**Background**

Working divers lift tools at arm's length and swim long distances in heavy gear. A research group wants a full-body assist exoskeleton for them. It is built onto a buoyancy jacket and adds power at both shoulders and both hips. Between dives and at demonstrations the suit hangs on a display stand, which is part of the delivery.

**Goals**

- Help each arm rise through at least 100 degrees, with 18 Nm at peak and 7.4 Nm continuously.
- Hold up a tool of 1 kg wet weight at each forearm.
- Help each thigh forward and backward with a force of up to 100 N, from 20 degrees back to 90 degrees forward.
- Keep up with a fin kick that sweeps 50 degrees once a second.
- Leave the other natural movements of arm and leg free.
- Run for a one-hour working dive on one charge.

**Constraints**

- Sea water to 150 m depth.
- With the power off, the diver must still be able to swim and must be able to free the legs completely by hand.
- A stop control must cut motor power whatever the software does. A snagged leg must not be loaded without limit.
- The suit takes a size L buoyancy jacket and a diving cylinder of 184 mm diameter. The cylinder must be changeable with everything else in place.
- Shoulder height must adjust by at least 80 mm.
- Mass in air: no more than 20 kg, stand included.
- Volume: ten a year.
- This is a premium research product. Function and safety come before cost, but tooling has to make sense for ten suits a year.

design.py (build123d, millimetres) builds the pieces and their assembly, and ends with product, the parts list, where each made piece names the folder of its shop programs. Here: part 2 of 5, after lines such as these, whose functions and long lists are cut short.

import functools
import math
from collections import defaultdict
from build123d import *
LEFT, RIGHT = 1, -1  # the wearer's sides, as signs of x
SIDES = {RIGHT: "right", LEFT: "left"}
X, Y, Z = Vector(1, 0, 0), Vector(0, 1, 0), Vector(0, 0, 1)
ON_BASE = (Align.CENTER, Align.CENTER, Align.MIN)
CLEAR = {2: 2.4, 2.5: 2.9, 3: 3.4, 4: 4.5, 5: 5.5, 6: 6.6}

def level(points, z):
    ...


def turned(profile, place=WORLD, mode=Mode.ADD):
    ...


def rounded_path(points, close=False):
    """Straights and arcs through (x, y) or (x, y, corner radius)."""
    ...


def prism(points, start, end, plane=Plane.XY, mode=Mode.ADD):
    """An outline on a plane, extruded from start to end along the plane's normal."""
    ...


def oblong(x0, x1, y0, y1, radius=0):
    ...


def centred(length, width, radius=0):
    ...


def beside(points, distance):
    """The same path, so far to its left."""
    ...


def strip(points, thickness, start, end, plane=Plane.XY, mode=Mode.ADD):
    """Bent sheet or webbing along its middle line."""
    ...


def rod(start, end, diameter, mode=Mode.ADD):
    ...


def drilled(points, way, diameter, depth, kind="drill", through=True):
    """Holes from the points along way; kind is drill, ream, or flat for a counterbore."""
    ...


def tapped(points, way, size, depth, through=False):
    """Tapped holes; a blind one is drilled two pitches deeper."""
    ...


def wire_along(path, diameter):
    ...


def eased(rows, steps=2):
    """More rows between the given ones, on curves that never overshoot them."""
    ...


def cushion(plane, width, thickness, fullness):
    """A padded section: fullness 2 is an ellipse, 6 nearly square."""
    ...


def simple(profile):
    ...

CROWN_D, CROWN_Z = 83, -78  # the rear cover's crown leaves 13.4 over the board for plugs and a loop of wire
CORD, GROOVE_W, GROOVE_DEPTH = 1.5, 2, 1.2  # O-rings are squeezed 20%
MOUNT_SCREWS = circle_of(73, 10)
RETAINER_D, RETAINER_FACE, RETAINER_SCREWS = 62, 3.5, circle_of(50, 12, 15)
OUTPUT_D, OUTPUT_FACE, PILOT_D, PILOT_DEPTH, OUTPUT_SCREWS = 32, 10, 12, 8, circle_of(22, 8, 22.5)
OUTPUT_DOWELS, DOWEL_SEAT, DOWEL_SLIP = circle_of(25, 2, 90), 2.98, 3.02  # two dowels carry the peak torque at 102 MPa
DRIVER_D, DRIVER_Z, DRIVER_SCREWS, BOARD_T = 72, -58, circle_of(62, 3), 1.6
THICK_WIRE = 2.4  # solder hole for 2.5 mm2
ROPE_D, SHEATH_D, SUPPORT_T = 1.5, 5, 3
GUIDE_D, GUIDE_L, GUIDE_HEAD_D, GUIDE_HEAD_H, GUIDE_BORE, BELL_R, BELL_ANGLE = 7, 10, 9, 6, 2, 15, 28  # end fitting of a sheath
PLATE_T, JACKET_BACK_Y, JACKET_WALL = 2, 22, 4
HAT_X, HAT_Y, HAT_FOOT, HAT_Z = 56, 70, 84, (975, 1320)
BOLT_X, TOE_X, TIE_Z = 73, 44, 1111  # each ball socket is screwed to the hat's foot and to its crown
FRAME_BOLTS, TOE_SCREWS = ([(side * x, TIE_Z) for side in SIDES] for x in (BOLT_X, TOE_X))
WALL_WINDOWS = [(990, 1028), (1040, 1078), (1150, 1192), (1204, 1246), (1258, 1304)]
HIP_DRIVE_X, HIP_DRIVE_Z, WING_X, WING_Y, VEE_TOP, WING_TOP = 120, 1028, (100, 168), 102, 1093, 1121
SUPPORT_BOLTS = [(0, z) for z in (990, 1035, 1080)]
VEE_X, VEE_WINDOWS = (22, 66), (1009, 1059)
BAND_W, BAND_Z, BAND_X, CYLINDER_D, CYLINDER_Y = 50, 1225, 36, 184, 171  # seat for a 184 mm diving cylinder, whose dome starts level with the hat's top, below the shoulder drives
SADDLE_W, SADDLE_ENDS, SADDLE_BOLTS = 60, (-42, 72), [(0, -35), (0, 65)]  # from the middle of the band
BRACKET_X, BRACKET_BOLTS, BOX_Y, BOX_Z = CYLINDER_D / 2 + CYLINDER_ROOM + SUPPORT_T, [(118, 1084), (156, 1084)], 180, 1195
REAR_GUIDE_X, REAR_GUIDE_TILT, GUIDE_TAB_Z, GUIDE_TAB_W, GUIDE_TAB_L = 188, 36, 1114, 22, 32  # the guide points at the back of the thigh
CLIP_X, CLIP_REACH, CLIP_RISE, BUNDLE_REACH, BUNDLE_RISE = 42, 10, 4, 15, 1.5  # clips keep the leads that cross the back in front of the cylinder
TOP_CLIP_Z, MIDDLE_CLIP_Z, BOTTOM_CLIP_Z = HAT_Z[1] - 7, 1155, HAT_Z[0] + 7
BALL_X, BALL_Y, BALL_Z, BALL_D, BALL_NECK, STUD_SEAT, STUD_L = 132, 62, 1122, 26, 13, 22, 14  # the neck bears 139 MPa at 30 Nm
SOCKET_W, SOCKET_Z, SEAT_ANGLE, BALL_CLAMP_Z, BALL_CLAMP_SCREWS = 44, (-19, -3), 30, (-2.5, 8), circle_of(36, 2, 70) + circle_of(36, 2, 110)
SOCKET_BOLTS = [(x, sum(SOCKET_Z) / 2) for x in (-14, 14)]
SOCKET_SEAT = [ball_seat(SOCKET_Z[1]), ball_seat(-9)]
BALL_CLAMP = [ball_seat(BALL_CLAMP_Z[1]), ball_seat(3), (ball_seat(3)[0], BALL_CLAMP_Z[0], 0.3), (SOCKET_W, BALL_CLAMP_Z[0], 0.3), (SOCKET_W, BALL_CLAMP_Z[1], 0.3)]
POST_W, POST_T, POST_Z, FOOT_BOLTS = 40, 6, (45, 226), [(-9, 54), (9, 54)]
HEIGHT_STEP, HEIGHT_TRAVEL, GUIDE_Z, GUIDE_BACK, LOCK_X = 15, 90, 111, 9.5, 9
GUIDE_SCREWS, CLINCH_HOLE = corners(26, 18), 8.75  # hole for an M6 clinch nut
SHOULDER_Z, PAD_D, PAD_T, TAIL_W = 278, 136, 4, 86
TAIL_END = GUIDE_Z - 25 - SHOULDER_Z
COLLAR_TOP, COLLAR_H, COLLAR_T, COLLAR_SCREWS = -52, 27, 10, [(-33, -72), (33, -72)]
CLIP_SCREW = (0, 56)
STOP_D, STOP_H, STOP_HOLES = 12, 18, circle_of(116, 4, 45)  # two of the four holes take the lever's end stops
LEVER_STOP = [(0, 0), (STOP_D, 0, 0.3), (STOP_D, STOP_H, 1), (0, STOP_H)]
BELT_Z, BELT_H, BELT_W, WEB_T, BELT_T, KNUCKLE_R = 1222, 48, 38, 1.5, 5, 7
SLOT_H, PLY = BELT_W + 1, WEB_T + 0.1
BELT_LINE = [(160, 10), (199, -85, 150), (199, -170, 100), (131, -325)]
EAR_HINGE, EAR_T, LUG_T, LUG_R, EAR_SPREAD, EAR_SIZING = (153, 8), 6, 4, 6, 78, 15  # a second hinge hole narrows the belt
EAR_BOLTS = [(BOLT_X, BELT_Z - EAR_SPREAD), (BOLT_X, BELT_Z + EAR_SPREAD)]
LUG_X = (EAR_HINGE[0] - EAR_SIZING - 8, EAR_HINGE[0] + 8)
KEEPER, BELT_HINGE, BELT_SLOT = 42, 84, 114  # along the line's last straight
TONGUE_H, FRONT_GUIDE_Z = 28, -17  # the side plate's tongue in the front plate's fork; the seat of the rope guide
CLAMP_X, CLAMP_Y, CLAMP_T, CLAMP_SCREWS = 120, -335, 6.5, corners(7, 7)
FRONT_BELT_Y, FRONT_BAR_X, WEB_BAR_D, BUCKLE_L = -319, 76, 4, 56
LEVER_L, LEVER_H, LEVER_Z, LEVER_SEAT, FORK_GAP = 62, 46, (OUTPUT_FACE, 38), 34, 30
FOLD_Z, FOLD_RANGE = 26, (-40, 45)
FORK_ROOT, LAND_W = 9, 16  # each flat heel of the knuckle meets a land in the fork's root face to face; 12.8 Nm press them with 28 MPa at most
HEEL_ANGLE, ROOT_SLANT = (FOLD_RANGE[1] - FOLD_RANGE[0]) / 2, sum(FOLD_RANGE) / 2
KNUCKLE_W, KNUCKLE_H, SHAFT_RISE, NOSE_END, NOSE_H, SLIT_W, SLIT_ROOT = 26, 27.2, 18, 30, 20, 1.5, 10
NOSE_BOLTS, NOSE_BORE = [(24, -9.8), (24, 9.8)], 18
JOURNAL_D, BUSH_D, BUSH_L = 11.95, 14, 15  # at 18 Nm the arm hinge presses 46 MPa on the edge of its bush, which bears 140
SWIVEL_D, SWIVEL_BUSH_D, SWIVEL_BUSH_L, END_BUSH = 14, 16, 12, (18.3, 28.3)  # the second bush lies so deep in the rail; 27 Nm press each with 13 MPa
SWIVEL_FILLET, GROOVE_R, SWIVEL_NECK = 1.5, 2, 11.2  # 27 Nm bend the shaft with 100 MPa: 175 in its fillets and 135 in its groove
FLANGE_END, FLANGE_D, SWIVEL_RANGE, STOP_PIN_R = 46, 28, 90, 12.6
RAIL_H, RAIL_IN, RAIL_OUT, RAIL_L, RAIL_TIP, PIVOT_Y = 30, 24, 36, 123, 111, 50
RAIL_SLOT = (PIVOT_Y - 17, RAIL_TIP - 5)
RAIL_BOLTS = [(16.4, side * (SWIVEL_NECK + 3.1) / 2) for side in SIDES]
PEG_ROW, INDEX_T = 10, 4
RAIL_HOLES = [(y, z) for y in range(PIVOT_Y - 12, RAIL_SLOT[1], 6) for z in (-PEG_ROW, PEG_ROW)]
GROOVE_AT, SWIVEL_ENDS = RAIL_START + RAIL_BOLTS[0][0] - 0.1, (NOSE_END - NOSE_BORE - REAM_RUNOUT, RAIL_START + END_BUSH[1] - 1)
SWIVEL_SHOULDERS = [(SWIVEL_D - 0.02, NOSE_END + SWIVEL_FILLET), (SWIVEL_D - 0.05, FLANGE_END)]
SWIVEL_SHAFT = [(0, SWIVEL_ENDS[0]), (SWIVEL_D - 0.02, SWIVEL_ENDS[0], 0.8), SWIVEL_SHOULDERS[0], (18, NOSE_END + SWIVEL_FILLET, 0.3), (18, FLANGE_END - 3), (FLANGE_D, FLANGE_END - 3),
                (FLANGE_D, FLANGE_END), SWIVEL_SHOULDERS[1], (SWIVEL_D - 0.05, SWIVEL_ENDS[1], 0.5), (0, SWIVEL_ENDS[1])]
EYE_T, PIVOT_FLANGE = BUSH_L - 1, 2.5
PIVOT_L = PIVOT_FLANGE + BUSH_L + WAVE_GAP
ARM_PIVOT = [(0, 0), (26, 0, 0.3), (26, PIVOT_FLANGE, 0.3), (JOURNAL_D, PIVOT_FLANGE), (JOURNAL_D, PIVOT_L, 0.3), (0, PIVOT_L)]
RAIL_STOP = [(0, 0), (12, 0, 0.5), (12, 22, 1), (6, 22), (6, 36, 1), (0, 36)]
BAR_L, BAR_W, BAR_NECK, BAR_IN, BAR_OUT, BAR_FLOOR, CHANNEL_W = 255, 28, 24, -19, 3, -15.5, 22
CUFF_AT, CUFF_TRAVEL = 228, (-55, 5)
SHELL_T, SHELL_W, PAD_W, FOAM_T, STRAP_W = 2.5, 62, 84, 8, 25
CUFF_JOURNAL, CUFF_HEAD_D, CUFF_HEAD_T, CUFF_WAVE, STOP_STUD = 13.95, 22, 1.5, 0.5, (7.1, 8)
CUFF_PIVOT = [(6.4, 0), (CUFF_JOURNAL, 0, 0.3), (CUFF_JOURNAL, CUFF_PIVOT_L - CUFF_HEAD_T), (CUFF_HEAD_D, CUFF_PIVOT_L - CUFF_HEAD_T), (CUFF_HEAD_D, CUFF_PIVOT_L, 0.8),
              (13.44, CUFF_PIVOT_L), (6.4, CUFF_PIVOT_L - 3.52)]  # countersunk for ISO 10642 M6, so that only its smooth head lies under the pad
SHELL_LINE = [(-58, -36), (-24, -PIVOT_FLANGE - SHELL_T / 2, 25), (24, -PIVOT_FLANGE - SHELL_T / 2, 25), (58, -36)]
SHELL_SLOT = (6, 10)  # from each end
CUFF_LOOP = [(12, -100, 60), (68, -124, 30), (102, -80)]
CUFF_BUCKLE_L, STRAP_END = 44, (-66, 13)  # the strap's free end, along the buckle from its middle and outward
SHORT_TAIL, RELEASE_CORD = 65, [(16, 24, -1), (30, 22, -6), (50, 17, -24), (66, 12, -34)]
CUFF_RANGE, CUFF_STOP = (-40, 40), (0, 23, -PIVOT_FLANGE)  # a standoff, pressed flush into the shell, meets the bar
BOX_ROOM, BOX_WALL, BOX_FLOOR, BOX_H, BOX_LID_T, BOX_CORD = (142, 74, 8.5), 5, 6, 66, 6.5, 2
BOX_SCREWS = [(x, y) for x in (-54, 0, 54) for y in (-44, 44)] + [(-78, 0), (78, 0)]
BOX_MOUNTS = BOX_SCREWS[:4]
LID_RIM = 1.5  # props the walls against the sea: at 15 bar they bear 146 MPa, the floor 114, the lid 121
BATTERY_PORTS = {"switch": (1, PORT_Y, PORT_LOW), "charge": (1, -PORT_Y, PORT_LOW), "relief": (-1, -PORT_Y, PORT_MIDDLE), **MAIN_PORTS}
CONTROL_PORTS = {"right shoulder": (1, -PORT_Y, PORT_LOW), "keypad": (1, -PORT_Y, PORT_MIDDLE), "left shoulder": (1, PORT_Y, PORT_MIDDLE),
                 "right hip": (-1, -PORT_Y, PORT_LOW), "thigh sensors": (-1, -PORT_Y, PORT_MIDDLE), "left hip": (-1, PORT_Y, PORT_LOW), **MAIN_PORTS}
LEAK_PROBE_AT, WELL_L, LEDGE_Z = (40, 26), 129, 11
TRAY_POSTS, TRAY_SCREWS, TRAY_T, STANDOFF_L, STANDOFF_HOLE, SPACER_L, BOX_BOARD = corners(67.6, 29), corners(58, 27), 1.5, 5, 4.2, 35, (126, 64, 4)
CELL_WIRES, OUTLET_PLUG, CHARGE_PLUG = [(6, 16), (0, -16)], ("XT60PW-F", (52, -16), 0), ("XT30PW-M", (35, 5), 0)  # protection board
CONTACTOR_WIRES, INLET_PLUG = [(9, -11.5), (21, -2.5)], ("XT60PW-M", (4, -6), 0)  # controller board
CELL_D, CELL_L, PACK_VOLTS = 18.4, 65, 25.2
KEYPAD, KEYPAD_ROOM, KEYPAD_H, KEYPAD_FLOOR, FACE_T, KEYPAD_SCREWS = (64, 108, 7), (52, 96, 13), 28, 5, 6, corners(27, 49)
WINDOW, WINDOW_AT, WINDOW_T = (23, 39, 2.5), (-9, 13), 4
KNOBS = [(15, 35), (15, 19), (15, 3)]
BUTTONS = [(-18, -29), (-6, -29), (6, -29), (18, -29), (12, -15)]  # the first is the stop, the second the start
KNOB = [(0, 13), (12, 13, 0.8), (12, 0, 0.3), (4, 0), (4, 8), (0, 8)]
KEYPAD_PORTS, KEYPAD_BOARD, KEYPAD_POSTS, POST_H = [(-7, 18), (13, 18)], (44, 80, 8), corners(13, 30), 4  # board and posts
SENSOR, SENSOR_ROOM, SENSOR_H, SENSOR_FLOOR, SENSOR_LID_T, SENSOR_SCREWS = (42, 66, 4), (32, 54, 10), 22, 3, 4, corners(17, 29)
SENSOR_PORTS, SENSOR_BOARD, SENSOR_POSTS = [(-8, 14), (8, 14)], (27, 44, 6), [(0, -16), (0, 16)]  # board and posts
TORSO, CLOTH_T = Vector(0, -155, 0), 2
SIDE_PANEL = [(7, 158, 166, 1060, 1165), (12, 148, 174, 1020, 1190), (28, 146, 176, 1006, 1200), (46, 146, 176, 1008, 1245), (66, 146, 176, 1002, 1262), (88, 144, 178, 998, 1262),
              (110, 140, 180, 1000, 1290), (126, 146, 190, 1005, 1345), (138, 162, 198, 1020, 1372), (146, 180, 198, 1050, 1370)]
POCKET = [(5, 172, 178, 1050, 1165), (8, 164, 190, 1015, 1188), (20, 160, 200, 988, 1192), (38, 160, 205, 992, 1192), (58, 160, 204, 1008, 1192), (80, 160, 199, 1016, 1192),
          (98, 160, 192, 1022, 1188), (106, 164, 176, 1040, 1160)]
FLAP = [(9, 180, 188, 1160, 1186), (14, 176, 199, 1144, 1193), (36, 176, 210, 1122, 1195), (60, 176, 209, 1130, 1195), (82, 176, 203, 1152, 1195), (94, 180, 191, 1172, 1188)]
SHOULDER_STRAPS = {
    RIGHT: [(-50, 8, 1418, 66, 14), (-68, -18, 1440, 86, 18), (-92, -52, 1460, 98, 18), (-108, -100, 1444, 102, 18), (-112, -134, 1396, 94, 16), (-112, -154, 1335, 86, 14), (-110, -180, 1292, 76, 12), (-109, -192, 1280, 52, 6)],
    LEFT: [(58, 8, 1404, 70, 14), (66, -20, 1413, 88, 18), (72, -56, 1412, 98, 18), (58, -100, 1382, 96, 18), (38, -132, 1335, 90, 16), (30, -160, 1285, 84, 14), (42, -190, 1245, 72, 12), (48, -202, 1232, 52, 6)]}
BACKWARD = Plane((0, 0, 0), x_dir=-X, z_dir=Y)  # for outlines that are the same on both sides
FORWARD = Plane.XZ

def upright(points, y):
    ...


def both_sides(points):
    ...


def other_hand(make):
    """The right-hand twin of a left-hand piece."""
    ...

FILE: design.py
def make_outer_plate():
    foot, top = JACKET_BACK_Y + PLATE_T / 2, HAT_Y - PLATE_T / 2
    with BuildPart() as plate:
        strip(both_sides([(HAT_X, top, 3.5), (HAT_X, foot, 3.5), (HAT_FOOT, foot)]), PLATE_T, *HAT_Z)
        prism(oblong(-HAT_FOOT, HAT_FOOT, *HAT_Z, 10), 0, 200, BACKWARD, Mode.INTERSECT)  # round corners spare the bladder
        prism(oblong(-31, 31, 1134, 1178, 15), top - 2, HAT_Y, BACKWARD, Mode.SUBTRACT)
        for window in WALL_WINDOWS:
            prism(oblong(foot + 12, top - 12, *window, 10), -HAT_FOOT, HAT_FOOT, Plane.YZ, Mode.SUBTRACT)
        for side in SIDES:
            rod((side * HIP_DRIVE_X, 0, HIP_DRIVE_Z), (side * HIP_DRIVE_X, foot + PLATE_T, HIP_DRIVE_Z), CROWN_D + 4, Mode.SUBTRACT)
            prism(oblong(side * (BAND_X - 3), side * (BAND_X + 1.5), BAND_Z - BAND_W / 2 - 1, BAND_Z + BAND_W / 2 + 1, 2), top - 2, HAT_Y, BACKWARD, Mode.SUBTRACT)
        drilled(upright(FRAME_BOLTS + both_sides(EAR_BOLTS), JACKET_BACK_Y), Y, CLEAR[5], PLATE_T)
        drilled(upright(SUPPORT_BOLTS + TOE_SCREWS, HAT_Y), -Y, CLEAR[5], PLATE_T)
        drilled([(x, HAT_Y, BAND_Z + z) for x, z in SADDLE_BOLTS], -Y, CLEAR[4], PLATE_T)
        drilled(upright(both_sides([(CLIP_X, z) for z in (TOP_CLIP_Z, MIDDLE_CLIP_Z, BOTTOM_CLIP_Z)]), HAT_Y), -Y, CLEAR[4], PLATE_T)
    return plate.part


def make_support_plate():
    """A vee for the cylinder, and a wing for each hip drive and post."""
    wing, middle, bottom, (near, far) = WING_Y + SUPPORT_T / 2, HAT_Y + SUPPORT_T / 2, HAT_Z[0] + 3, WING_X
    with BuildPart() as plate:
        strip(both_sides([(VEE_X[0], middle, 5.5), (VEE_X[1], wing, 5.5), (far + 2, wing)]), SUPPORT_T, bottom, WING_TOP)
        prism(both_sides([(far, bottom, 10), (far, WING_TOP, 10), (near, WING_TOP, 10), (near - 14, VEE_TOP, 10)]), 0, 200, BACKWARD, Mode.INTERSECT)
        for side in SIDES:
            flank = Vector(side * (VEE_X[1] - VEE_X[0]), wing - middle)
            for z in VEE_WINDOWS:  # inside the line that the cylinder bears on
                prism(oblong(9, 31, -20, 20, 8), -SUPPORT_T, SUPPORT_T, Plane((side * VEE_X[0], middle, z), x_dir=flank, z_dir=flank.cross(Z)), Mode.SUBTRACT)
            drilled([(side * BALL_X + x, WING_Y, BALL_Z + z) for x, z in SOCKET_BOLTS], Y, CLEAR[6], SUPPORT_T)
            drilled([(side * HIP_DRIVE_X, WING_Y, HIP_DRIVE_Z)], Y, RETAINER_D + 0.6, SUPPORT_T)
            drilled([(side * (HIP_DRIVE_X + x), WING_Y, HIP_DRIVE_Z + z) for x, z in MOUNT_SCREWS], Y, CLEAR[3], SUPPORT_T)
            drilled([(side * x, WING_Y, z) for x, z in BRACKET_BOLTS], Y, CLEAR[4], SUPPORT_T)
        drilled(upright(SUPPORT_BOLTS, HAT_Y), Y, CLEAR[5], SUPPORT_T)
    return plate.part


def rear_guide_place(side):
    """On the upper face of the box bracket's tab; the rope leaves along -z."""
    return Pos(side * REAR_GUIDE_X, WING_Y + 1.5 * SUPPORT_T, GUIDE_TAB_Z) * Rot(-REAR_GUIDE_TILT, 0, 0) * Pos(0, GUIDE_TAB_W / 2 - GUIDE_TAB_L, SUPPORT_T / 2)


def make_left_box_bracket():
    """Its foot doubles the wing behind the ball socket and ends in a tab for the rear rope guide."""
    foot, web, bottom, tilt = WING_Y + 1.5 * SUPPORT_T, BRACKET_X - SUPPORT_T / 2, BRACKET_BOLTS[0][1] - 11, math.radians(REAR_GUIDE_TILT)
    near, far, root = REAR_GUIDE_X - GUIDE_TAB_W / 2, REAR_GUIDE_X + GUIDE_TAB_W / 2, GUIDE_TAB_Z - 6
    with BuildPart() as bracket:
        strip([(web + 12, foot), (web, foot, 5.5), (web, foot + 12)], SUPPORT_T, bottom, WING_TOP)
        sole = [(web + 10, bottom), (far, bottom, 25), (far, root), (near, root), (near, root - 4, 3), (near - 8, root - 4, 3), (near - 8, WING_TOP, 6), (web + 10, WING_TOP)]
        prism(sole, -foot - SUPPORT_T / 2, -foot + SUPPORT_T / 2, FORWARD)
        strip([(foot, root - 1), (foot, GUIDE_TAB_Z, 5.5), (foot - GUIDE_TAB_L * math.cos(tilt), GUIDE_TAB_Z + GUIDE_TAB_L * math.sin(tilt))], SUPPORT_T, near, far, Plane.YZ)
        outline = [(foot + 10, bottom), (foot + 30, bottom, 10), (BOX_Y + 52, BOX_Z - 62, 10), (BOX_Y + 52, BOX_Z + 8, 8), (BOX_Y - 52, BOX_Z + 8, 8), (BOX_Y - 52, WING_TOP, 6), (foot + 10, WING_TOP)]
        prism(outline, BRACKET_X - SUPPORT_T, BRACKET_X, Plane.YZ)
        prism(oblong(BOX_Y - 32, BOX_Y + 32, BOX_Z - 56, BOX_Z - 8, 12), 0, BRACKET_X, Plane.YZ, Mode.SUBTRACT)
        drilled(upright(BRACKET_BOLTS, WING_Y + SUPPORT_T), Y, CLEAR[4], SUPPORT_T)
        drilled([(BALL_X + x, WING_Y + SUPPORT_T, BALL_Z + z) for x, z in SOCKET_BOLTS], Y, CLEAR[6], SUPPORT_T)
        drilled([(BRACKET_X, BOX_Y + y, BOX_Z + x) for x, y in BOX_MOUNTS], -X, CLEAR[4], SUPPORT_T)
        tapped([spot(rear_guide_place(LEFT))], heading(rear_guide_place(LEFT), -Z), GUIDE_D, SUPPORT_T, through=True)
    return bracket.part


def make_right_box_bracket():
    return other_hand(make_left_box_bracket)


def make_cylinder_saddle():
    """It lies between the band's slots, so the band squeezes plate, saddle and cylinder together and bends none of them: 1 kN in the band press its rails with 1.2 MPa."""
    (bottom, top), axis = SADDLE_ENDS, CYLINDER_Y - HAT_Y
    with BuildPart() as saddle:
        prism(oblong(-SADDLE_W / 2, SADDLE_W / 2, bottom, top, 5), 0, 20)
        rod((0, bottom, axis), (0, top, axis), CYLINDER_D, Mode.SUBTRACT)
        for window in ((bottom + 14, -5), (5, top - 14)):
            prism(oblong(-17, 17, *window, 5), 0, 20, mode=Mode.SUBTRACT)
        drilled(level(SADDLE_BOLTS, 0), Z, CLEAR[4], 20)
        drilled(level(SADDLE_BOLTS, 20), -Z, 8.6, 15, "flat")
    return saddle.part


def make_cylinder_band():
    """Sewn to the buckle, led through the outer plate's two slots behind the saddle and round the cylinder; its tail comes through the buckle and lies on the band."""
    inside, outside = HAT_Y - PLATE_T - WEB_T / 2, HAT_Y + WEB_T / 2
    r, lap = (CYLINDER_D + WEB_T) / 2, WEB_T + 0.1
    back = CYLINDER_Y + r
    half = [(BAND_X - 2, inside, 2.5), (BAND_X + 2, outside + 1, 2.5), (r, CYLINDER_Y - 52, 80), (r, back, 62)]
    tail = [(-12, back, 2.5), (-12, back + 5.5, 2.5), (22, back + 5.5, 6), (29, back + lap, 6), (r + lap, back + lap, 62 + lap), (r + lap, CYLINDER_Y - 40)]
    with BuildPart() as band:
        strip([(4, back), *both_sides(half)[::-1], *tail], WEB_T, -BAND_W / 2, BAND_W / 2)
    return band.part


def make_cam_buckle():
    with BuildPart() as buckle:
        prism(oblong(-20, 20, -2, 11, 2), -30, 30)
        prism(oblong(-21, 21, 2, 12), -26, 26, mode=Mode.SUBTRACT)
        for x in (-12, 0, 12):
            prism(oblong(x - 3, x + 3, -3, 3), -26, 26, mode=Mode.SUBTRACT)
        strip([(-16, 7), (20, 10, 30), (42, 6)], 3, -27, 27)
    return buckle.part


# ---------------------------------------------------------------- posts

def make_ball_socket():
    """An outrigger: its arm reaches in to a toe on the hat's crown and a leg on the hat's foot, and its back props the support plate's wing.
    30 Nm at the ball turn it 0.6 degrees, with 46 MPa in the arm, 62 in the wing and 89 in the hat. It has a seat in each face, and is turned over for the right side."""
    (bottom, top), half, back = SOCKET_Z, SOCKET_W / 2, WING_Y - BALL_Y
    toe, crown, leg, foot, middle = TOE_X - BALL_X, HAT_Y - BALL_Y, BOLT_X - BALL_X, JACKET_BACK_Y + PLATE_T - BALL_Y, TIE_Z - BALL_Z
    arm = [(-half, 11, 6), (toe + 11, crown + 17, 8), (toe - 7, crown + 8, 2), (toe - 7, crown, 1), (leg - 6, crown, 8), (leg - 6, foot, 1), (leg + 6, foot, 1),
           (leg + 6, 2, 8), (-half + 1, -6, 8), (-half + 7, -half, 14)]
    with BuildPart() as socket:
        prism([(half, -half, half), (half, back, 1), (-half, back, 1), *arm], bottom, top)
        turned([(0, top), *SOCKET_SEAT, *((d, bottom + top - z) for d, z in SOCKET_SEAT[::-1]), (0, bottom)], mode=Mode.SUBTRACT)
        prism(oblong(-7.5, 7.5, 23, back - 4, 5.5), bottom, top, mode=Mode.SUBTRACT)
        tapped(level(BALL_CLAMP_SCREWS, top), -Z, 4, top - bottom, through=True)
        tapped(upright(SOCKET_BOLTS, back), -Y, 6, 16)
        tapped([(leg, foot, middle)], Y, 5, 10)
        tapped([(toe, crown, middle)], Y, 5, 14, through=True)
    return socket.part


def make_ball_clamp():
    with BuildPart() as clamp:
        turned(BALL_CLAMP)
        drilled(level(BALL_CLAMP_SCREWS, BALL_CLAMP_Z[1]), -Z, CLEAR[4], BALL_CLAMP_Z[1] - BALL_CLAMP_Z[0])
    return clamp.part


def make_ball_stud():
    with BuildPart() as stud:
        Sphere(BALL_D / 2)
        turned([(0, 8), (BALL_NECK, 8), (BALL_NECK, STUD_SEAT), (12, STUD_SEAT), (12, STUD_SEAT + STUD_L, 0.5), (0, STUD_SEAT + STUD_L)])
        hexagon(17, STUD_SEAT - 5, STUD_SEAT)
    return stud.part


def make_post_foot():
    with BuildPart() as foot:
        prism(oblong(-16, 16, STUD_SEAT, POST_Z[0] + 18, 3), -10, 10, BACKWARD)
        prism(oblong(-20, 20, POST_Z[0], 70), -11, POST_T / 2, BACKWARD, Mode.SUBTRACT)
        tapped(upright(FOOT_BOLTS, POST_T / 2), Y, 5, 7, through=True)
        tapped([(0, 0, STUD_SEAT)], Z, 12, STUD_L + 1.5)
    return foot.part


def make_post():
    with BuildPart() as post:
        prism(oblong(-POST_W / 2, POST_W / 2, *POST_Z, 3), -POST_T / 2, POST_T / 2, FORWARD)
        drilled([(LOCK_X, -POST_T / 2, GUIDE_Z + rise) for rise in range(0, HEIGHT_TRAVEL + 1, HEIGHT_STEP)], Y, 6.5, POST_T)
        with BuildSketch(FORWARD), Locations((-LOCK_X, GUIDE_Z + HEIGHT_TRAVEL / 2)):
            SlotCenterToCenter(HEIGHT_TRAVEL, 4.6, rotation=90)
        extrude(amount=POST_T, both=True, mode=Mode.SUBTRACT)
        drilled(upright(FOOT_BOLTS, -POST_T / 2), Y, CLEAR[5], POST_T)
    return post.part


def make_post_guide():
    with BuildPart() as guide:
        prism(centred(64, 50, 5), -POST_T / 2, GUIDE_BACK, BACKWARD)
        prism(centred(POST_W + 0.3, 60), -POST_T, POST_T / 2 + 0.2, BACKWARD, Mode.SUBTRACT)
        for side in SIDES:  # waisted between its screws
            prism(oblong(side * 23, side * 45, -12, 12, 7), -POST_T, GUIDE_BACK, BACKWARD, Mode.SUBTRACT)
        tapped(upright(GUIDE_SCREWS, -POST_T / 2), Y, 4, GUIDE_BACK + POST_T / 2, through=True)
        tapped([(-LOCK_X, POST_T / 2 + 0.2, 0)], Y, 4, GUIDE_BACK - POST_T / 2 - 0.2, through=True)
        drilled([(LOCK_X, POST_T / 2 + 0.2, 0)], Y, 11, GUIDE_BACK - POST_T / 2 - 0.2)
    return guide.part


def make_extension_pad():
    with BuildPart() as pad:
        with BuildSketch() as outline:
            Circle(PAD_D / 2)
            with Locations((0, TAIL_END / 2)):
                RectangleRounded(TAIL_W, -TAIL_END, 12)
            fillet(outline.vertices().filter_by_position(Axis.Y, -PAD_D / 2, -PAD_D / 4), 30)
        extrude(amount=PAD_T)
        drilled([(0, 0, PAD_T)], -Z, RETAINER_D + 0.6, PAD_T)
        drilled(level(MOUNT_SCREWS, PAD_T), -Z, CLEAR[3], PAD_T)
        drilled([(x, z + GUIDE_Z - SHOULDER_Z, PAD_T) for x, z in GUIDE_SCREWS], -Z, CLEAR[4], PAD_T)
        drilled([(LOCK_X, GUIDE_Z - SHOULDER_Z, PAD_T)], -Z, CLINCH_HOLE, PAD_T)
        drilled(level(STOP_HOLES, PAD_T), -Z, CLEAR[6], PAD_T)
        tapped(level(COLLAR_SCREWS + [CLIP_SCREW], PAD_T), -Z, 4, PAD_T, through=True)
    return pad.part


def make_pad_collar():
    """Keeps the jacket off the screw heads round the drive."""
    with BuildPart() as collar:
        prism([(COLLAR_TOP, 0), (COLLAR_TOP, COLLAR_T, 4), (COLLAR_TOP - COLLAR_H, COLLAR_T, 2), (COLLAR_TOP - COLLAR_H, 0)], -TAIL_W / 2, TAIL_W / 2, Plane.YZ)
        for x, y in COLLAR_SCREWS:
            prism(oblong(x * 0.7, x * 2, y - 15, y + 8, 3), 4, COLLAR_T, mode=Mode.SUBTRACT)
        drilled(level(COLLAR_SCREWS, 0), Z, CLEAR[4], COLLAR_T)
    return collar.part


def make_lever_stop():
    """The lever's flank lands on it with 360 N at 18 Nm; the controller stays 3 degrees short of it."""
    with BuildPart() as stop:
        turned(LEVER_STOP)
        tapped([(0, 0, 0)], Z, 6, 10)
    return stop.part


def make_lead_clip(bore, reach, rise):
    with BuildPart() as clip:
        prism(oblong(-5, 5, -5, reach, 2), 0, 0.8)
        rod((-5, reach, rise), (5, reach, rise), bore + 1.6)
        rod((-5, reach, rise), (5, reach, rise), bore, Mode.SUBTRACT)
        Hole(CLEAR[4] / 2)
    return clip.part


# ---------------------------------------------------------------- belt

def on_belt(run, inward=0):
    """A point so far along the belt line's last straight, and so far inside it."""
    start, end = Vector(*BELT_LINE[-2][:2]), Vector(*BELT_LINE[-1])
    way = (end - start).normalized()
    point = start + way * run - Z.cross(way) * inward
    return (point.X, point.Y)


def belt_anchor(side=LEFT):
    """Where a screw holds the side belt's rear end, and the way out"""
    start = Vector(BELT_LINE[0])
    way = (Vector(*BELT_LINE[1][:2]) - start).normalized()
    return [Vector(side * v.X, v.Y) for v in (start + way * 20 + Z.cross(way) * WEB_T, Z.cross(way))]


def belt_anchor_hole():
    point, out = belt_anchor()
    drilled([point], -out, CLEAR[4], WEB_T + BELT_T)


def belt_patch(start, end, outside, inside):
    return [on_belt(start, outside), on_belt(end, outside), on_belt(end, inside), on_belt(start, inside)]


def knuckle_room(bottom, top):
    prism(belt_patch(BELT_HINGE - KNUCKLE_R - 0.5, BELT_HINGE + KNUCKLE_R + 0.5, -1, 2 * KNUCKLE_R + 0.2), bottom, top, mode=Mode.SUBTRACT)


def make_waist_ear():
    """With the belt slack, a cord's 100 N twist it with 36 Nm: 58 MPa in its arm and 230 N at each bolt."""
    face, half, (x, y), bolt = JACKET_BACK_Y + PLATE_T, BELT_H / 2 + LUG_T, EAR_HINGE, EAR_BOLTS[0][0]
    upper = [(LUG_X[1], half), (bolt + 13, half, 10), (bolt + 7, EAR_SPREAD + 7, 6), (bolt - 7, EAR_SPREAD + 7, 6)]
    with BuildPart() as ear:
        prism(upper + [(p[0], -p[1], *p[2:]) for p in upper[::-1]], -face - EAR_T, -face, FORWARD)
        for bottom in (-half, half - LUG_T):
            prism([(LUG_X[0], face), (LUG_X[0], y - 7, LUG_R), (LUG_X[1], y - 7, LUG_R), (LUG_X[1], face)], bottom, bottom + LUG_T)
        drilled([(bolt, face, z - BELT_Z) for _, z in EAR_BOLTS], Y, CLEAR[5], EAR_T)
        for way in (1, -1):
            drilled(level([EAR_HINGE, (x - EAR_SIZING, y)], way * half), -way * Z, CLEAR[5], LUG_T)
    return ear.part

def make_left_side_plate():
    """A curved aluminium strip with a knuckle at each end; a cord's 100 N twist it with 16 Nm, which is 80 MPa, and its guide sinks 6."""
    pin, half, r, out = on_belt(BELT_HINGE, KNUCKLE_R), BELT_H / 2, KNUCKLE_R - 0.5, belt_anchor()[1]
    start, way = Vector(BELT_LINE[0]), out.cross(Z)
    at_ear = lambda run, inward: tuple(start + way * (run + (Vector(EAR_HINGE) - start).dot(way)) - out * inward)[:2]
    knuckle = [(0.2 - KNUCKLE_R, 0, r), (0.2 - KNUCKLE_R, 2 * KNUCKLE_R, r), (4, 2 * KNUCKLE_R, r), (11, BELT_T, r)]
    front, rear = [(*on_belt(BELT_HINGE - run, inward), r) for run, inward, r in knuckle], [(*at_ear(run, inward), r) for run, inward, r in knuckle]
    inside = beside(BELT_LINE, -BELT_T)[1:-1]
    with BuildPart() as plate:
        prism(BELT_LINE[1:-1] + front + inside[::-1] + rear[::-1], -half, half)
        knuckle_room(-half, -TONGUE_H / 2)
        knuckle_room(TONGUE_H / 2, half)
        for end in (1, -1):
            drilled([(*EAR_HINGE, end * half)], -end * Z, 5.2, half)
        drilled([(*pin, TONGUE_H / 2)], -Z, 5.2, TONGUE_H)
        belt_anchor_hole()
    return plate.part


def make_right_side_plate():
    return other_hand(make_left_side_plate)


def sheath_seat(x, y):
    """The sheath is squeezed 0.3; its end fitting stands on a shoulder."""
    rod((x, y, FRONT_GUIDE_Z), (x, y, 40), SHEATH_D - 0.3, Mode.SUBTRACT)
    rod((x, y, FRONT_GUIDE_Z), (x, y, FRONT_GUIDE_Z + GUIDE_HEAD_H + 0.2), GUIDE_HEAD_D + 0.2, Mode.SUBTRACT)
    rod((x, y, -40), (x, y, FRONT_GUIDE_Z), GUIDE_D + 0.2, Mode.SUBTRACT)


def make_left_front_plate():
    """Printed solid: a cord's 100 N stress it with 12 MPa, the weak link's 200 N with 24."""
    pin, half, back = on_belt(BELT_HINGE, KNUCKLE_R), BELT_H / 2, FRONT_BELT_Y + 4
    with BuildPart() as plate:
        prism([on_belt(BELT_HINGE), (*BELT_LINE[-1], 4), (68, BELT_LINE[-1][1], 2), (68, back, 2), (125, back, 8), on_belt(BELT_HINGE, 9)], -half, half)
        prism(oblong(CLAMP_X - 11, CLAMP_X + 11, CLAMP_Y, back - 4, 1.5), -half, 16)
        prism(oblong(68, 78, back - 15, back, 2), -half, half + 12)
        prism(oblong(72, 106, back - 8, back, 2), 0, half + 12)
        prism(oblong(80, 101, back - 20, back + 1), half + 2, half + 7, mode=Mode.SUBTRACT)
        prism(oblong(60, FRONT_BAR_X + 6, FRONT_BELT_Y - 4, back + 1), -SLOT_H / 2, SLOT_H / 2, mode=Mode.SUBTRACT)
        prism(oblong(68, FRONT_BAR_X + WEB_BAR_D / 2, FRONT_BELT_Y - WEB_BAR_D / 2, FRONT_BELT_Y + WEB_BAR_D / 2, WEB_BAR_D / 2), -half, half)
        prism(belt_patch(BELT_HINGE + KNUCKLE_R, BELT_SLOT + 2, -1, WEB_BAR_D + WEB_T + 0.7), -SLOT_H / 2, SLOT_H / 2, mode=Mode.SUBTRACT)
        prism([(*p, 1.9) for p in belt_patch(BELT_SLOT - 10, BELT_SLOT - 0.85, 0, WEB_BAR_D)], -SLOT_H / 2, SLOT_H / 2)
        rod((*pin, -half), (*pin, half), 2 * KNUCKLE_R - 0.4)
        knuckle_room(-TONGUE_H / 2 - 0.4, TONGUE_H / 2 + 0.4)
        drilled([(*pin, half)], -Z, CLEAR[5], BELT_H)
        sheath_seat(CLAMP_X, CLAMP_Y)
        drilled([(CLAMP_X + x, CLAMP_Y, z) for x, z in CLAMP_SCREWS], Y, 2.3, 9, through=False)
    return plate.part


def make_right_front_plate():
    return other_hand(make_left_front_plate)


def make_sheath_clamp():
    with BuildPart() as clamp:
        prism(oblong(-11, 11, FRONT_GUIDE_Z - 4, 16, 4), 0, CLAMP_T, FORWARD)
        rod((0, 2 - CLAMP_T, FRONT_GUIDE_Z - 4), (0, 2 - CLAMP_T, 16), 8)  # rib over the sheath
        sheath_seat(0, 0)
        drilled(upright(CLAMP_SCREWS, 0), -Y, CLEAR[3], CLAMP_T)
    return clamp.part


def make_side_belt():
    """Its front end goes round a bar of the front plate and is bar-tacked behind."""
    r = (WEB_BAR_D + WEB_T) / 2
    path, behind, lap = beside(BELT_LINE[:-1] + [on_belt(BELT_SLOT)], WEB_T / 2), WEB_BAR_D + WEB_T / 2, WEB_T / 2 + 0.1
    eye = [(*path[-1], r - 0.1), (*on_belt(BELT_SLOT, behind), r - 0.1), (*on_belt(BELT_SLOT - 10, behind), r), (*on_belt(BELT_SLOT - 14, lap), r), on_belt(BELT_SLOT - 22, lap)]
    with BuildPart() as belt:
        strip(path[:-1] + eye, WEB_T, -BELT_W / 2, BELT_W / 2)
        belt_anchor_hole()
    return belt.part


def make_belt_keeper():
    """A loop round side plate and belt; its lap is bar-tacked."""
    outside, inside, top, r = 1.5 * WEB_T, -BELT_T - WEB_T / 2, BELT_H / 2 + 1.5 * WEB_T, 1.5 * WEB_T + 0.1
    with BuildPart() as keeper:
        strip([(inside, -10), (inside, top, r), (outside, top, r), (outside, -top, r), (inside - PLY, -top, r), (inside - PLY, 10)], WEB_T, -STRAP_W / 2, STRAP_W / 2)
    return keeper.part


def make_front_belt():
    """Each end goes round its bar and is bar-tacked behind."""
    r = (WEB_BAR_D + WEB_T) / 2
    near, far, lap = (BUCKLE_L - WEB_BAR_D) / 2 - 0.2 - r, FRONT_BAR_X + r, WEB_T + 0.1 - r
    with BuildPart() as belt:
        strip([(47, lap), (37, lap, 4), (30, r, 4), (near, r, r), (near, -r, r), (far, -r, r), (far, r, r), (66, r, 4), (59, lap, 4), (49, lap)], WEB_T, -BELT_W / 2, BELT_W / 2)
    return belt.part


def make_adjusting_belt():
    """Bar-tacked round the left front plate's bar; it runs through the buckle's ladder lock, and its tail lies folded in front. It draws in 40 and lets out 60."""
    r, ply = (WEB_BAR_D + WEB_T) / 2, WEB_T + 0.1
    far, lap, near, rung = FRONT_BAR_X + r, ply - r, 0.2 * BUCKLE_L + 2 - WEB_T / 2, BUCKLE_L / 2 - 8 + WEB_T / 2
    fixed = [(49, lap), (59, lap, 4), (66, r, 4), (far, r, r), (far, -r, r), (42, -r, 4), (31, r + ply, 4 + ply)]
    ladder = [(near, r + ply, r - 0.1), (near, -r, r - 0.1), (rung, -r, r - 0.1), (rung + 1, r, r - 0.1)]
    tail = [(30.5, r, 4), (41.5, -r - ply, 4 + ply), (65, -r - ply, r - 0.4), (65, 0.8 - 3 * r - ply, r - 0.4), (41, 0.8 - 3 * r - ply, 10), (30, -r)]
    with BuildPart() as belt:
        strip(fixed + ladder + tail, WEB_T, -BELT_W / 2, BELT_W / 2)
    return belt.part


def make_belt_slider():
    with BuildPart() as slider:
        prism(centred(24, BELT_H, 4), 0, 4)
        for x in (-5, 5):
            prism(oblong(x - 3, x + 3, -SLOT_H / 2, SLOT_H / 2, 1), 0, 4, mode=Mode.SUBTRACT)
    return slider.part


def make_buckle(length, width):
    """A closed side-release buckle along x with a ladder lock at its +x end, flat on the xy plane; its two halves are one piece"""
    slot, bar = width / 2 - 3.5, (length - WEB_BAR_D) / 2 - 0.2
    with BuildPart() as buckle:
        prism(centred(length, width, 3), -5, 5)
        fillet(buckle.edges().filter_by(Plane.XY), 2)
        for side in SIDES:
            rod((-0.2 * length, side * 0.6 * width, -6), (-0.2 * length, side * 0.6 * width, 6), 0.45 * width, Mode.SUBTRACT)
            prism(oblong(side * (length / 2 - 8), side * length, -slot, slot, 1), -6, 6, mode=Mode.SUBTRACT)
            rod((side * bar, -slot - 1, 0), (side * bar, slot + 1, 0), WEB_BAR_D)
        prism(oblong(0.2 * length - 2, length / 2 - 5, -slot, slot, 1), -6, 6, mode=Mode.SUBTRACT)
        prism(oblong(min(0.2 * length + 2, length / 2 - 12), length / 2 - 8, -WEB_BAR_D / 2, WEB_BAR_D / 2, 1.9), -slot - 1, slot + 1, FORWARD)
        prism(oblong(0.08 * length, 0.08 * length + 0.8, -width, width), 3.5, 6, mode=Mode.SUBTRACT)
    return buckle.part


def make_tapping_screw():
    with BuildPart() as screw:
        turned([(0, -13), (0.6, -13), (2.9, -10.7), (2.9, 0), (5.5, 0), (5.5, 2.4, 1), (0, 2.4)])
        prism(centred(3, 0.7), 1, 3, mode=Mode.SUBTRACT)
        prism(centred(0.7, 3), 1, 3, mode=Mode.SUBTRACT)
    return screw.part


# ---------------------------------------------------------------- shoulder linkage

NOSE = Plane.XY.rotated((0, -SHAFT_RISE, 0))  # its x runs along the swivel shaft


def make_lever():
    back, front = LEVER_Z
    half, radius = LEVER_H / 2, front - FOLD_Z
    with BuildPart() as lever:
        prism([(-21, -21, 20), (12, -21, 30), (30, -19, 40), (46, -half, 20), (LEVER_L + radius, -half), (LEVER_L + radius, half), (46, half, 20), (30, 19, 40), (12, 21, 30), (-21, 21, 20)], FOLD_Z - radius, front)
        prism([(-30, FOLD_Z - radius), (LEVER_L + radius, FOLD_Z - radius, radius), (LEVER_L + radius, front, radius), (-30, front)], -half, half, FORWARD, Mode.INTERSECT)
        turned([(0, back - 2), (PILOT_D - 0.05, back - 2), (PILOT_D - 0.05, back), (OUTPUT_D, back), (OUTPUT_D, FOLD_Z), (0, FOLD_Z)])
        fork = Plane(Pos(LEVER_L, 0, FOLD_Z) * Rot(0, -ROOT_SLANT, 0))
        prism(oblong(-FORK_ROOT, 30, -LAND_W / 2 - 3.5, LAND_W / 2 + 3.5), -20, 20, fork, Mode.SUBTRACT)
        for side in SIDES:  # the corners are relieved behind the land
            prism(oblong(-FORK_ROOT - 3.4, 30, side * LAND_W / 2, side * FORK_GAP / 2, 3.4), -20, 20, fork, Mode.SUBTRACT)
        prism(oblong(18, 45, -15, 15, 5.5), 0, front - 3, mode=Mode.SUBTRACT)  # lightening pocket
        rod((0, 0, LEVER_SEAT), (0, 0, front), 31, Mode.SUBTRACT)
        drilled(level(OUTPUT_SCREWS, back), Z, CLEAR[3], LEVER_SEAT - back)
        drilled(level(OUTPUT_DOWELS, back), Z, DOWEL_SLIP, 5, "ream", through=False)
        drilled([(LEVER_L, half, FOLD_Z)], -Y, 6.1, LEVER_H)
    return lever.part


def make_knuckle():
    with BuildPart() as knuckle:
        half, slope = KNUCKLE_W / 2, math.radians(HEEL_ANGLE)
        heel = [((y * math.sin(slope) - FORK_ROOT) / math.cos(slope), y) for y in (half, 7)]
        flank = [(12, half), *heel, (0.7 - FORK_ROOT, 2.5, 6)]
        prism(flank + [(x, -y, *r) for x, y, *r in flank[::-1]], -KNUCKLE_H / 2, KNUCKLE_H / 2)
        prism(oblong(5, NOSE_END, -half, half), -NOSE_H / 2, NOSE_H / 2, NOSE)
        fillet(knuckle.edges().filter_by(Axis.Y).sort_by_distance((12, 0, -7))[0], 5.5)
        prism(oblong(SLIT_ROOT, NOSE_END, -KNUCKLE_W, KNUCKLE_W), -SLIT_W / 2, SLIT_W / 2, NOSE, Mode.SUBTRACT)
        drilled([(0, 0, KNUCKLE_H / 2)], -Z, 8, KNUCKLE_H, "ream")
        drilled([NOSE.x_dir * NOSE_END], -NOSE.x_dir, SWIVEL_D, NOSE_BORE, "ream", through=False)
        drilled([NOSE.from_local_coords(p) for p in level(NOSE_BOLTS, NOSE_H / 2)], -NOSE.z_dir, CLEAR[3], NOSE_H)
    return knuckle.part


def make_swivel_shaft():
    """Half of its flange is cut away; the rail's stop pin swings in the gap. The rail's two bolts lie in a shallow round groove."""
    with BuildPart() as shaft:
        turned(SWIVEL_SHAFT)
        for _, z in SWIVEL_SHOULDERS:
            fillet(shaft.edges().filter_by(GeomType.CIRCLE).filter_by_position(Axis.Z, z - 0.01, z + 0.01).sort_by(SortBy.RADIUS)[0], SWIVEL_FILLET)
        with Locations((0, 0, GROOVE_AT)):
            Torus(SWIVEL_NECK / 2 + GROOVE_R, GROOVE_R, mode=Mode.SUBTRACT)
        with BuildSketch(Plane.XY.offset(FLANGE_END - 3)) as gap:
            with Locations((-1.7, 0)):
                Rectangle(FLANGE_D, 2 * FLANGE_D, align=(Align.MIN, Align.CENTER))
            Circle(STOP_PIN_R - 2.3, mode=Mode.SUBTRACT)
            fillet(gap.vertices().filter_by_position(Axis.Y, -STOP_PIN_R, STOP_PIN_R), 3.1)
        extrude(amount=3, mode=Mode.SUBTRACT)
    return shaft.part


def make_rail():
    with BuildPart() as rail:
        prism([(0, -13), (RAIL_OUT, -13, 16), (RAIL_OUT, RAIL_L, 14), (6, RAIL_L), (6, RAIL_TIP), (RAIL_IN, RAIL_TIP, 3.5), (RAIL_IN, 13, 3.5), (0, 13)], -RAIL_H / 2, RAIL_H / 2)
        prism([(0, -RAIL_H), (RAIL_IN - 6, -RAIL_H), (RAIL_IN - 6, -RAIL_H / 2), (6, -RAIL_H / 2, 11), (6, RAIL_H / 2, 11), (RAIL_IN - 6, RAIL_H / 2), (RAIL_IN - 6, RAIL_H), (0, RAIL_H)],
              -RAIL_L, 1 - RAIL_TIP, FORWARD, Mode.SUBTRACT)  # the tip is a rounded ear
        prism(oblong(*RAIL_SLOT, -5, 5, 4.9), RAIL_IN, RAIL_OUT, Plane.YZ, Mode.SUBTRACT)
        drilled([(RAIL_OUT, y, z) for y, z in RAIL_HOLES], -X, 3.1, RAIL_OUT - RAIL_IN)
        drilled(level(RAIL_BOLTS, RAIL_H / 2), -Z, 3.1, RAIL_H)
        drilled([(0, 0, 0)], X, SWIVEL_BUSH_D, END_BUSH[1], "ream", through=False)
        drilled([(0, 0, side * STOP_PIN_R) for side in SIDES], X, DOWEL_SEAT, 6, "ream", through=False)
        drilled([(14, RAIL_L, 0)], -Y, CLEAR[4], RAIL_L - RAIL_TIP)
    return rail.part


def make_index_plate():
    with BuildPart() as plate:
        prism(centred(27, 20, 6), 0, INDEX_T)
        drilled([(0, 0, INDEX_T)], -Z, CLEAR[6], INDEX_T)
        drilled([(side * PEG_ROW, 0, INDEX_T) for side in SIDES], -Z, DOWEL_SEAT, INDEX_T, "ream")
    return plate.part


def make_arm_pivot():
    with BuildPart() as pivot:
        turned(ARM_PIVOT)
        tapped([(0, 0, PIVOT_L)], -Z, 6, PIVOT_L, through=True)
    return pivot.part


def make_rail_stop():
    with BuildPart() as stop:
        turned(RAIL_STOP)
        tapped([(0, 0, 0)], Z, 4, 9.5)
    return stop.part


def make_arm_bar():
    with BuildPart() as bar:
        prism([(0, -BAR_NECK / 2), (58, -BAR_NECK / 2, 20), (72, -BAR_W / 2, 20), (BAR_L, -BAR_W / 2, 6), (BAR_L, BAR_W / 2, 6), (72, BAR_W / 2, 20), (58, BAR_NECK / 2, 20), (0, BAR_NECK / 2)], BAR_IN, BAR_OUT)
        rod((0, 0, BAR_IN), (0, 0, BAR_OUT), BAR_NECK)
        for face, outside in ((0, BAR_OUT), (-EYE_T, BAR_IN)):
            prism([(-20, face), (60, face, 10), (72, outside), (-20, outside)], -BAR_W, BAR_W, FORWARD, Mode.SUBTRACT)
        prism(oblong(76, BAR_L - 4, -CHANNEL_W / 2, CHANNEL_W / 2, 5.5), BAR_FLOOR, BAR_OUT, mode=Mode.SUBTRACT)
        with BuildSketch():
            with Locations((CUFF_AT + sum(CUFF_TRAVEL) / 2, 0)):
                SlotCenterToCenter(CUFF_TRAVEL[1] - CUFF_TRAVEL[0], 6.5)
            with Locations((46, 0)):
                SlotOverall(14, 8)
        extrude(amount=BAR_IN, mode=Mode.SUBTRACT)
        drilled([(0, 0, 0)], -Z, BUSH_D, EYE_T, "ream")
    return bar.part


def make_cuff_slider():
    with BuildPart() as slider:
        prism(centred(28, CHANNEL_W - 0.3, 4), BAR_FLOOR, BAR_OUT - 5)
        drilled([(0, 0, BAR_OUT - 5)], -Z, 6.2, BAR_OUT - 5 - BAR_FLOOR)
    return slider.part


def make_cuff_pivot():
    return simple(CUFF_PIVOT)


def make_cuff_shell():
    with BuildPart() as shell:
        strip(SHELL_LINE, SHELL_T, -SHELL_W / 2, SHELL_W / 2, FORWARD)
        fillet(shell.edges().filter_by(lambda edge: abs(edge.length - SHELL_T) < 0.01 and abs(edge.center().X) > 55), 10)
        for end, corner in (SHELL_LINE[:2], SHELL_LINE[:1:-1]):
            leg = Vector(corner[0] - end[0], 0, corner[1] - end[1])
            prism(oblong(*SHELL_SLOT, -STRAP_W / 2 - 1, STRAP_W / 2 + 1, 1.5), -3, 3, Plane((end[0], 0, end[1]), x_dir=leg, z_dir=leg.cross(Y)), Mode.SUBTRACT)
        drilled([(0, 0, 0)], -Z, CUFF_JOURNAL + 0.35, 10)
        drilled([CUFF_STOP], -Z, STOP_STUD[0], SHELL_T)
    return shell.part


def cuff_line():
    lining = beside(SHELL_LINE, -(SHELL_T + FOAM_T) / 2)
    return [(26, -76), (58, -66, 13), (*lining[3], 13), lining[2], lining[1], (*lining[0], 14), *CUFF_LOOP]


def make_cuff_pad():
    with BuildPart() as pad:
        strip(cuff_line(), FOAM_T, -PAD_W / 2, PAD_W / 2, FORWARD)
    return pad.part


def cuff_strap_line():
    outside = beside(cuff_line(), -(FOAM_T + WEB_T) / 2)[-4:]
    start = Vector(*outside[0][:2]) * 0.7 + Vector(*outside[1][:2]) * 0.3
    end = Vector(*outside[3]) + (Vector(*outside[3]) - Vector(*outside[2][:2])).normalized() * 7
    catch = Vector(*SHELL_LINE[-1]) + (end - Vector(*SHELL_LINE[-1])).normalized() * 44.1
    return [(start.X, start.Y), outside[1], outside[2], (end.X, end.Y, 4), (catch.X, catch.Y)]


def on_shell_end(side, points):
    """Points given up a leg of the shell from its end and outward from its middle, each with its corner radius."""
    end, corner = (Vector(side * p[0], p[1]) for p in SHELL_LINE[:1:-1])
    up = (corner - end).normalized()
    spots = [end + up * p[0] + up.cross(Z) * side * p[1] for p in points]
    return [(v.X, v.Y, *p[2:]) for v, p in zip(spots, points)]


def make_buckle_loop():
    """Through the shell's slot and round the buckle's bar; the lap is bar-tacked."""
    r = (WEB_BAR_D + WEB_T) / 2
    near, far, lap = SHELL_SLOT[0] + r, -2.9 - r, r + WEB_T + 0.1
    with BuildPart() as loop:
        strip(on_shell_end(1, [(-2, r), (near, r, r), (near, -r, r), (far, -r, r), (far, lap, r), (SHELL_SLOT[0], lap)]), WEB_T, -STRAP_W / 2, STRAP_W / 2, FORWARD)
    return loop.part


def on_cuff_buckle(points):
    """Points given along the buckle from its middle toward the shell, and outward, each with its corner radius."""
    corner, catch = (Vector(*p[:2]) for p in cuff_strap_line()[-2:])
    way = (catch - corner).normalized()
    spots = [catch + way * (CUFF_BUCKLE_L / 2 - 0.4 + p[0]) + way.cross(Z) * p[1] for p in points]
    return [(v.X, v.Y, *p[2:]) for v, p in zip(spots, points)]


def make_cuff_strap():
    """Its fixed end goes through the shell's slot and is bar-tacked to itself. The other runs round the rung of the buckle's ladder lock and out under its end bar;
    drawn 90 further through, it closes the cuff on an arm of 90 across."""
    r, wrap = (SHELL_T + WEB_T) / 2 + 0.4, (WEB_BAR_D + WEB_T) / 2
    turn, rung, end = SHELL_SLOT[0] + r, 8 + WEB_BAR_D / 2 - CUFF_BUCKLE_L / 2, -CUFF_BUCKLE_L / 2
    eye = on_shell_end(-1, [(-5.2, -22), (-5.2, r, 3), (turn, r, r), (turn, -r, r), (-3.6, -r, 2.5)])
    ladder = on_cuff_buckle([(end - 2, -wrap - PLY, 6), (rung + wrap, -wrap - PLY, wrap - 0.1), (rung + wrap, wrap, wrap - 0.1), (rung - wrap, wrap, wrap - 0.1),
                             (rung - wrap - 1, -wrap, wrap - 0.1), (end - 1, -wrap, 4), STRAP_END])
    with BuildPart() as strap:
        strip(eye + cuff_strap_line()[1:-1] + ladder, WEB_T, -STRAP_W / 2, STRAP_W / 2, FORWARD)
    return strap.part


def hanging_strap(width, length):
    with BuildPart() as strap:
        prism(oblong(-width / 2, width / 2, -length, 0), -WEB_T / 2, WEB_T / 2, FORWARD)
    return strap.part


def make_long_tail():
    return hanging_strap(STRAP_W, 235)


def make_loose_tail():
    return hanging_strap(STRAP_W, 105)


def make_short_tail():
    return hanging_strap(20, SHORT_TAIL)


def make_snap_hook():
    with BuildPart() as hook:
        prism([(-11, 0, 2), (-11, -8, 2), (-6, -11), (-16, -50, 11), (16, -50, 11), (6, -11), (11, -8, 2), (11, 0, 2)], -2.5, 2.5, FORWARD)
        prism([(-3, -16, 2), (-9, -44, 6), (9, -44, 6), (3, -16, 2)], -3, 3, FORWARD, Mode.SUBTRACT)
    return hook.part


# ---------------------------------------------------------------- sealed cases

def grown(shape, by):
    length, width, radius = shape
    return centred(length + 2 * by, width + 2 * by, radius + by)


def face_groove(room, cord):
    """The groove in a lid's underside, which squeezes its O-ring 20%."""
    outer, inner = (Face(rounded_path(grown(room, by), close=True)) for by in (0.8 + cord + 0.6, 0.8))
    extrude(outer - inner, 0.8 * cord, dir=Z, mode=Mode.SUBTRACT)


def make_face_seal(room, cord):
    return wire_along(rounded_path(grown(room, 1.1 + cord / 2), close=True), cord)


def box_outline(height):
    with BuildSketch() as outline:
        length, width, radius = BOX_ROOM
        RectangleRounded(length + 2 * BOX_WALL, width + 2 * BOX_WALL, radius + BOX_WALL)
        with Locations(*BOX_SCREWS):
            Circle(5)
        offset(amount=radius)
        offset(amount=-radius)
    extrude(outline.sketch, height, dir=Z)


def pressure_box(ports):
    with BuildPart() as box:
        box_outline(BOX_H)
        prism(centred(*BOX_ROOM), LEDGE_Z, BOX_H, mode=Mode.SUBTRACT)
        prism(centred(WELL_L, *BOX_ROOM[1:]), BOX_FLOOR, LEDGE_Z, mode=Mode.SUBTRACT)
        tapped(level(TRAY_POSTS, LEDGE_Z), -Z, 3, 5)
        tapped(level(BOX_SCREWS, BOX_H), -Z, 4, 10.5)
        tapped(level(BOX_MOUNTS, 0), Z, 4, 10.5)
        for end, y, z in ports.values():
            tapped([(end * (BOX_ROOM[0] / 2 + BOX_WALL), y, z)], -end * X, 10, BOX_WALL, through=True)
    return box.part


def make_battery_box():
    return pressure_box(BATTERY_PORTS)


def make_control_box():
    return pressure_box(CONTROL_PORTS)


def make_box_lid():
    with BuildPart() as lid:
        box_outline(BOX_LID_T)
        prism(grown(BOX_ROOM, -0.09), -LID_RIM, 0)
        prism(grown(BOX_ROOM, -2.2), -LID_RIM, 0, mode=Mode.SUBTRACT)
        face_groove(BOX_ROOM, BOX_CORD)
        drilled(level(BOX_SCREWS, 0), Z, CLEAR[4], BOX_LID_T)
    return lid.part


def holed_plate(shape, thickness, *patterns):
    with BuildPart() as plate:
        prism(centred(*shape), 0, thickness)
        for holes, diameter in patterns:
            drilled(level(holes, thickness), -Z, diameter, thickness)
    return plate.part


def make_tray():
    """Four ears stand on the box's spacers; the wires come up between them."""
    (x, y), edge = TRAY_POSTS[0], BOX_BOARD[0] / 2
    with BuildPart() as tray:
        prism(both_sides([(x + 3, y + 3, 3), (x + 3, y - 5, 2), (edge, y - 5, 2), (edge, 5 - y, 2), (x + 3, 5 - y, 2), (x + 3, -y - 3, 3)]), 0, TRAY_T)
        for x in (-48, -24, 0):
            prism(oblong(x, x + 18, -24, 24, 5), 0, TRAY_T, mode=Mode.SUBTRACT)
        drilled(level(TRAY_POSTS, TRAY_T), -Z, CLEAR[3], TRAY_T)
        drilled(level(TRAY_SCREWS, TRAY_T), -Z, STANDOFF_HOLE, TRAY_T)
    return tray.part


def make_controller_board():
    return holed_plate(BOX_BOARD, BOARD_T, (TRAY_SCREWS, 3.2), (CONTACTOR_WIRES, THICK_WIRE))


def make_protection_board():
    return holed_plate(BOX_BOARD, BOARD_T, (TRAY_SCREWS, 3.2), (CELL_WIRES, THICK_WIRE))


def make_keypad_board():
    return holed_plate(KEYPAD_BOARD, BOARD_T, (KEYPAD_POSTS, 2.7))


def make_sensor_board():
    return holed_plate(SENSOR_BOARD, BOARD_T, (SENSOR_POSTS, 2.7))


def make_standoff():
    with BuildPart() as standoff:
        Cylinder((STANDOFF_HOLE + 0.05) / 2, STANDOFF_L, align=ON_BASE)
        tapped([(0, 0, STANDOFF_L)], -Z, 3, STANDOFF_L, through=True)
    return standoff.part


def make_battery_pack():
    """Two rows of seven 18650 cells in a shrink sleeve."""
    with BuildPart() as pack:
        with BuildSketch(FORWARD), Locations((0, CELL_D)):
            with GridLocations(CELL_D, CELL_D, 7, 2):
                Circle(CELL_D / 2 - 0.05)
            RectangleRounded(7 * CELL_D - 6, 2 * CELL_D - 6, 6)
        extrude(amount=CELL_L / 2, both=True)
    return pack.part


def make_block(length, width, height):
    with BuildPart() as block:
        prism(centred(length, width, 2), 0, height)
    return block.part


def small_case(outside, room, height, floor, lid_screws, size, posts, ports):
    with BuildPart() as case:
        prism(centred(*outside), 0, height)
        prism(centred(*room), floor, height, mode=Mode.SUBTRACT)
        with Locations(*level(posts, floor)):
            Cylinder(3, POST_H, align=ON_BASE)
        tapped(level(posts, floor + POST_H), -Z, 2.5, 3.2)
        tapped(level(lid_screws, height), -Z, size, 7)
        tapped(upright(ports, outside[1] / 2), -Y, 10, 9, through=True)
    return case.part


def make_keypad_case():
    """Built with its ports up; it is worn with them down."""
    return small_case(KEYPAD, KEYPAD_ROOM, KEYPAD_H, KEYPAD_FLOOR, KEYPAD_SCREWS, 3, KEYPAD_POSTS, [(-x, z) for x, z in KEYPAD_PORTS])


def make_sensor_case():
    return small_case(SENSOR, SENSOR_ROOM, SENSOR_H, SENSOR_FLOOR, SENSOR_SCREWS, 2.5, SENSOR_POSTS, SENSOR_PORTS)


def make_keypad_face():
    with BuildPart() as face:
        prism(centred(*KEYPAD), 0, FACE_T)
        face_groove(KEYPAD_ROOM, CORD)
        prism(grown(WINDOW, 0.2), FACE_T - WINDOW_T + 0.5, FACE_T, Plane((*WINDOW_AT, 0)), Mode.SUBTRACT)
        prism(centred(WINDOW[0] - 6, WINDOW[1] - 6, 2.5), 0, FACE_T, Plane((*WINDOW_AT, 0)), Mode.SUBTRACT)
        drilled(level(KEYPAD_SCREWS, 0), Z, CLEAR[3], FACE_T)
        tapped(level(KNOBS, 0), Z, 7, FACE_T, through=True)
        tapped(level(BUTTONS, 0), Z, 8, FACE_T, through=True)
    return face.part


def make_window():
    with BuildPart() as window:
        prism(centred(*WINDOW), 0, WINDOW_T)
    return window.part


def make_knob():
    with BuildPart() as knob:
        turned(KNOB)
        tapped([(6, 0, 4)], -X, 3, 4.7, through=True)
    return knob.part


def make_encoder_body():
    return simple([(0, -8), (12, -8), (12, 0), (7, 0), (7, FACE_T), (4.05, FACE_T), (4.05, -2), (0, -2)])


def make_button():
    return simple([(0, -10), (8, -10), (8, 0), (10, 0), (10, 2, 0.6), (0, 2)])


def make_sensor_lid():
    with BuildPart() as lid:
        prism(centred(*SENSOR), 0, SENSOR_LID_T)
        face_groove(SENSOR_ROOM, CORD)
        drilled(level(SENSOR_SCREWS, 0), Z, CLEAR[2.5], SENSOR_LID_T)
        drilled(level(SENSOR_SCREWS, SENSOR_LID_T), -Z, 5, 2.5, "flat")
    return lid.part


# ---------------------------------------------------------------- jacket

def radial(side, degrees):
    return Vector(side * math.sin(math.radians(degrees)), -math.cos(math.radians(degrees)), 0)


def wrapped_panel(rows, side, fullness):
    sections = []
    for degrees, inner, outer, bottom, top in eased(rows):
        out = radial(side, degrees)
        sections.append(cushion(Plane(TORSO + out * (inner + outer) / 2 + Z * (bottom + top) / 2, x_dir=out, z_dir=out.cross(Z)), outer - inner, top - bottom, fullness))
    return Solid.make_loft(sections)


def room_in(rows, side, fullness, floor=0):
    """What the cloth of a panel encloses: the bladder, or a pocket on top of it."""
    inset = [(degrees, max(inner + CLOTH_T, floor), outer - CLOTH_T, bottom + 2 * CLOTH_T, top - 2 * CLOTH_T) for degrees, inner, outer, bottom, top in rows[1:-1]]
    return wrapped_panel(inset, side, fullness)


def strap_planes(rows):
    """A section plane for each row of x, y, z, width and thickness."""
    points = [Vector(*row[:3]) for row in rows]
    ways = [(points[min(k + 1, len(rows) - 1)] - points[max(k - 1, 0)]).normalized() for k in range(len(rows))]
    return [Plane(point, x_dir=X - way * way.X, z_dir=way) for point, way in zip(points, ways)]


def ribbon(rows):
    rows = eased(rows)
    return Solid.make_loft([cushion(plane, row[3], row[4], 4) for plane, row in zip(strap_planes(rows), rows)])


@functools.cache
def pocket(side):
    return wrapped_panel(POCKET, side, 3.2)


@functools.cache
def flap(side):
    return wrapped_panel(FLAP, side, 4)


@functools.cache
def side_panel(side):
    return wrapped_panel(SIDE_PANEL, side, 4)


def on_panel(panel, side, degrees, z, lift=0):
    centre, out = TORSO + Z * z, radial(side, degrees)
    return max((point for point, _ in panel(side).find_intersection_points(Axis(centre, out))), key=out.dot) + out * lift


def on_strap(side, row):
    """A frame on a shoulder strap's face, so many rows along it: x across, y up the strap."""
    rows = eased(SHOULDER_STRAPS[side], 10)
    before, here, after = rows[round(10 * row) - 1:round(10 * row) + 2]
    up = (Vector(*before[:3]) - Vector(*after[:3])).normalized()
    across = (X - up * up.X).normalized()
    return facing(Vector(*here[:3]) + across.cross(up) * here[4] / 2, across.cross(up), across)
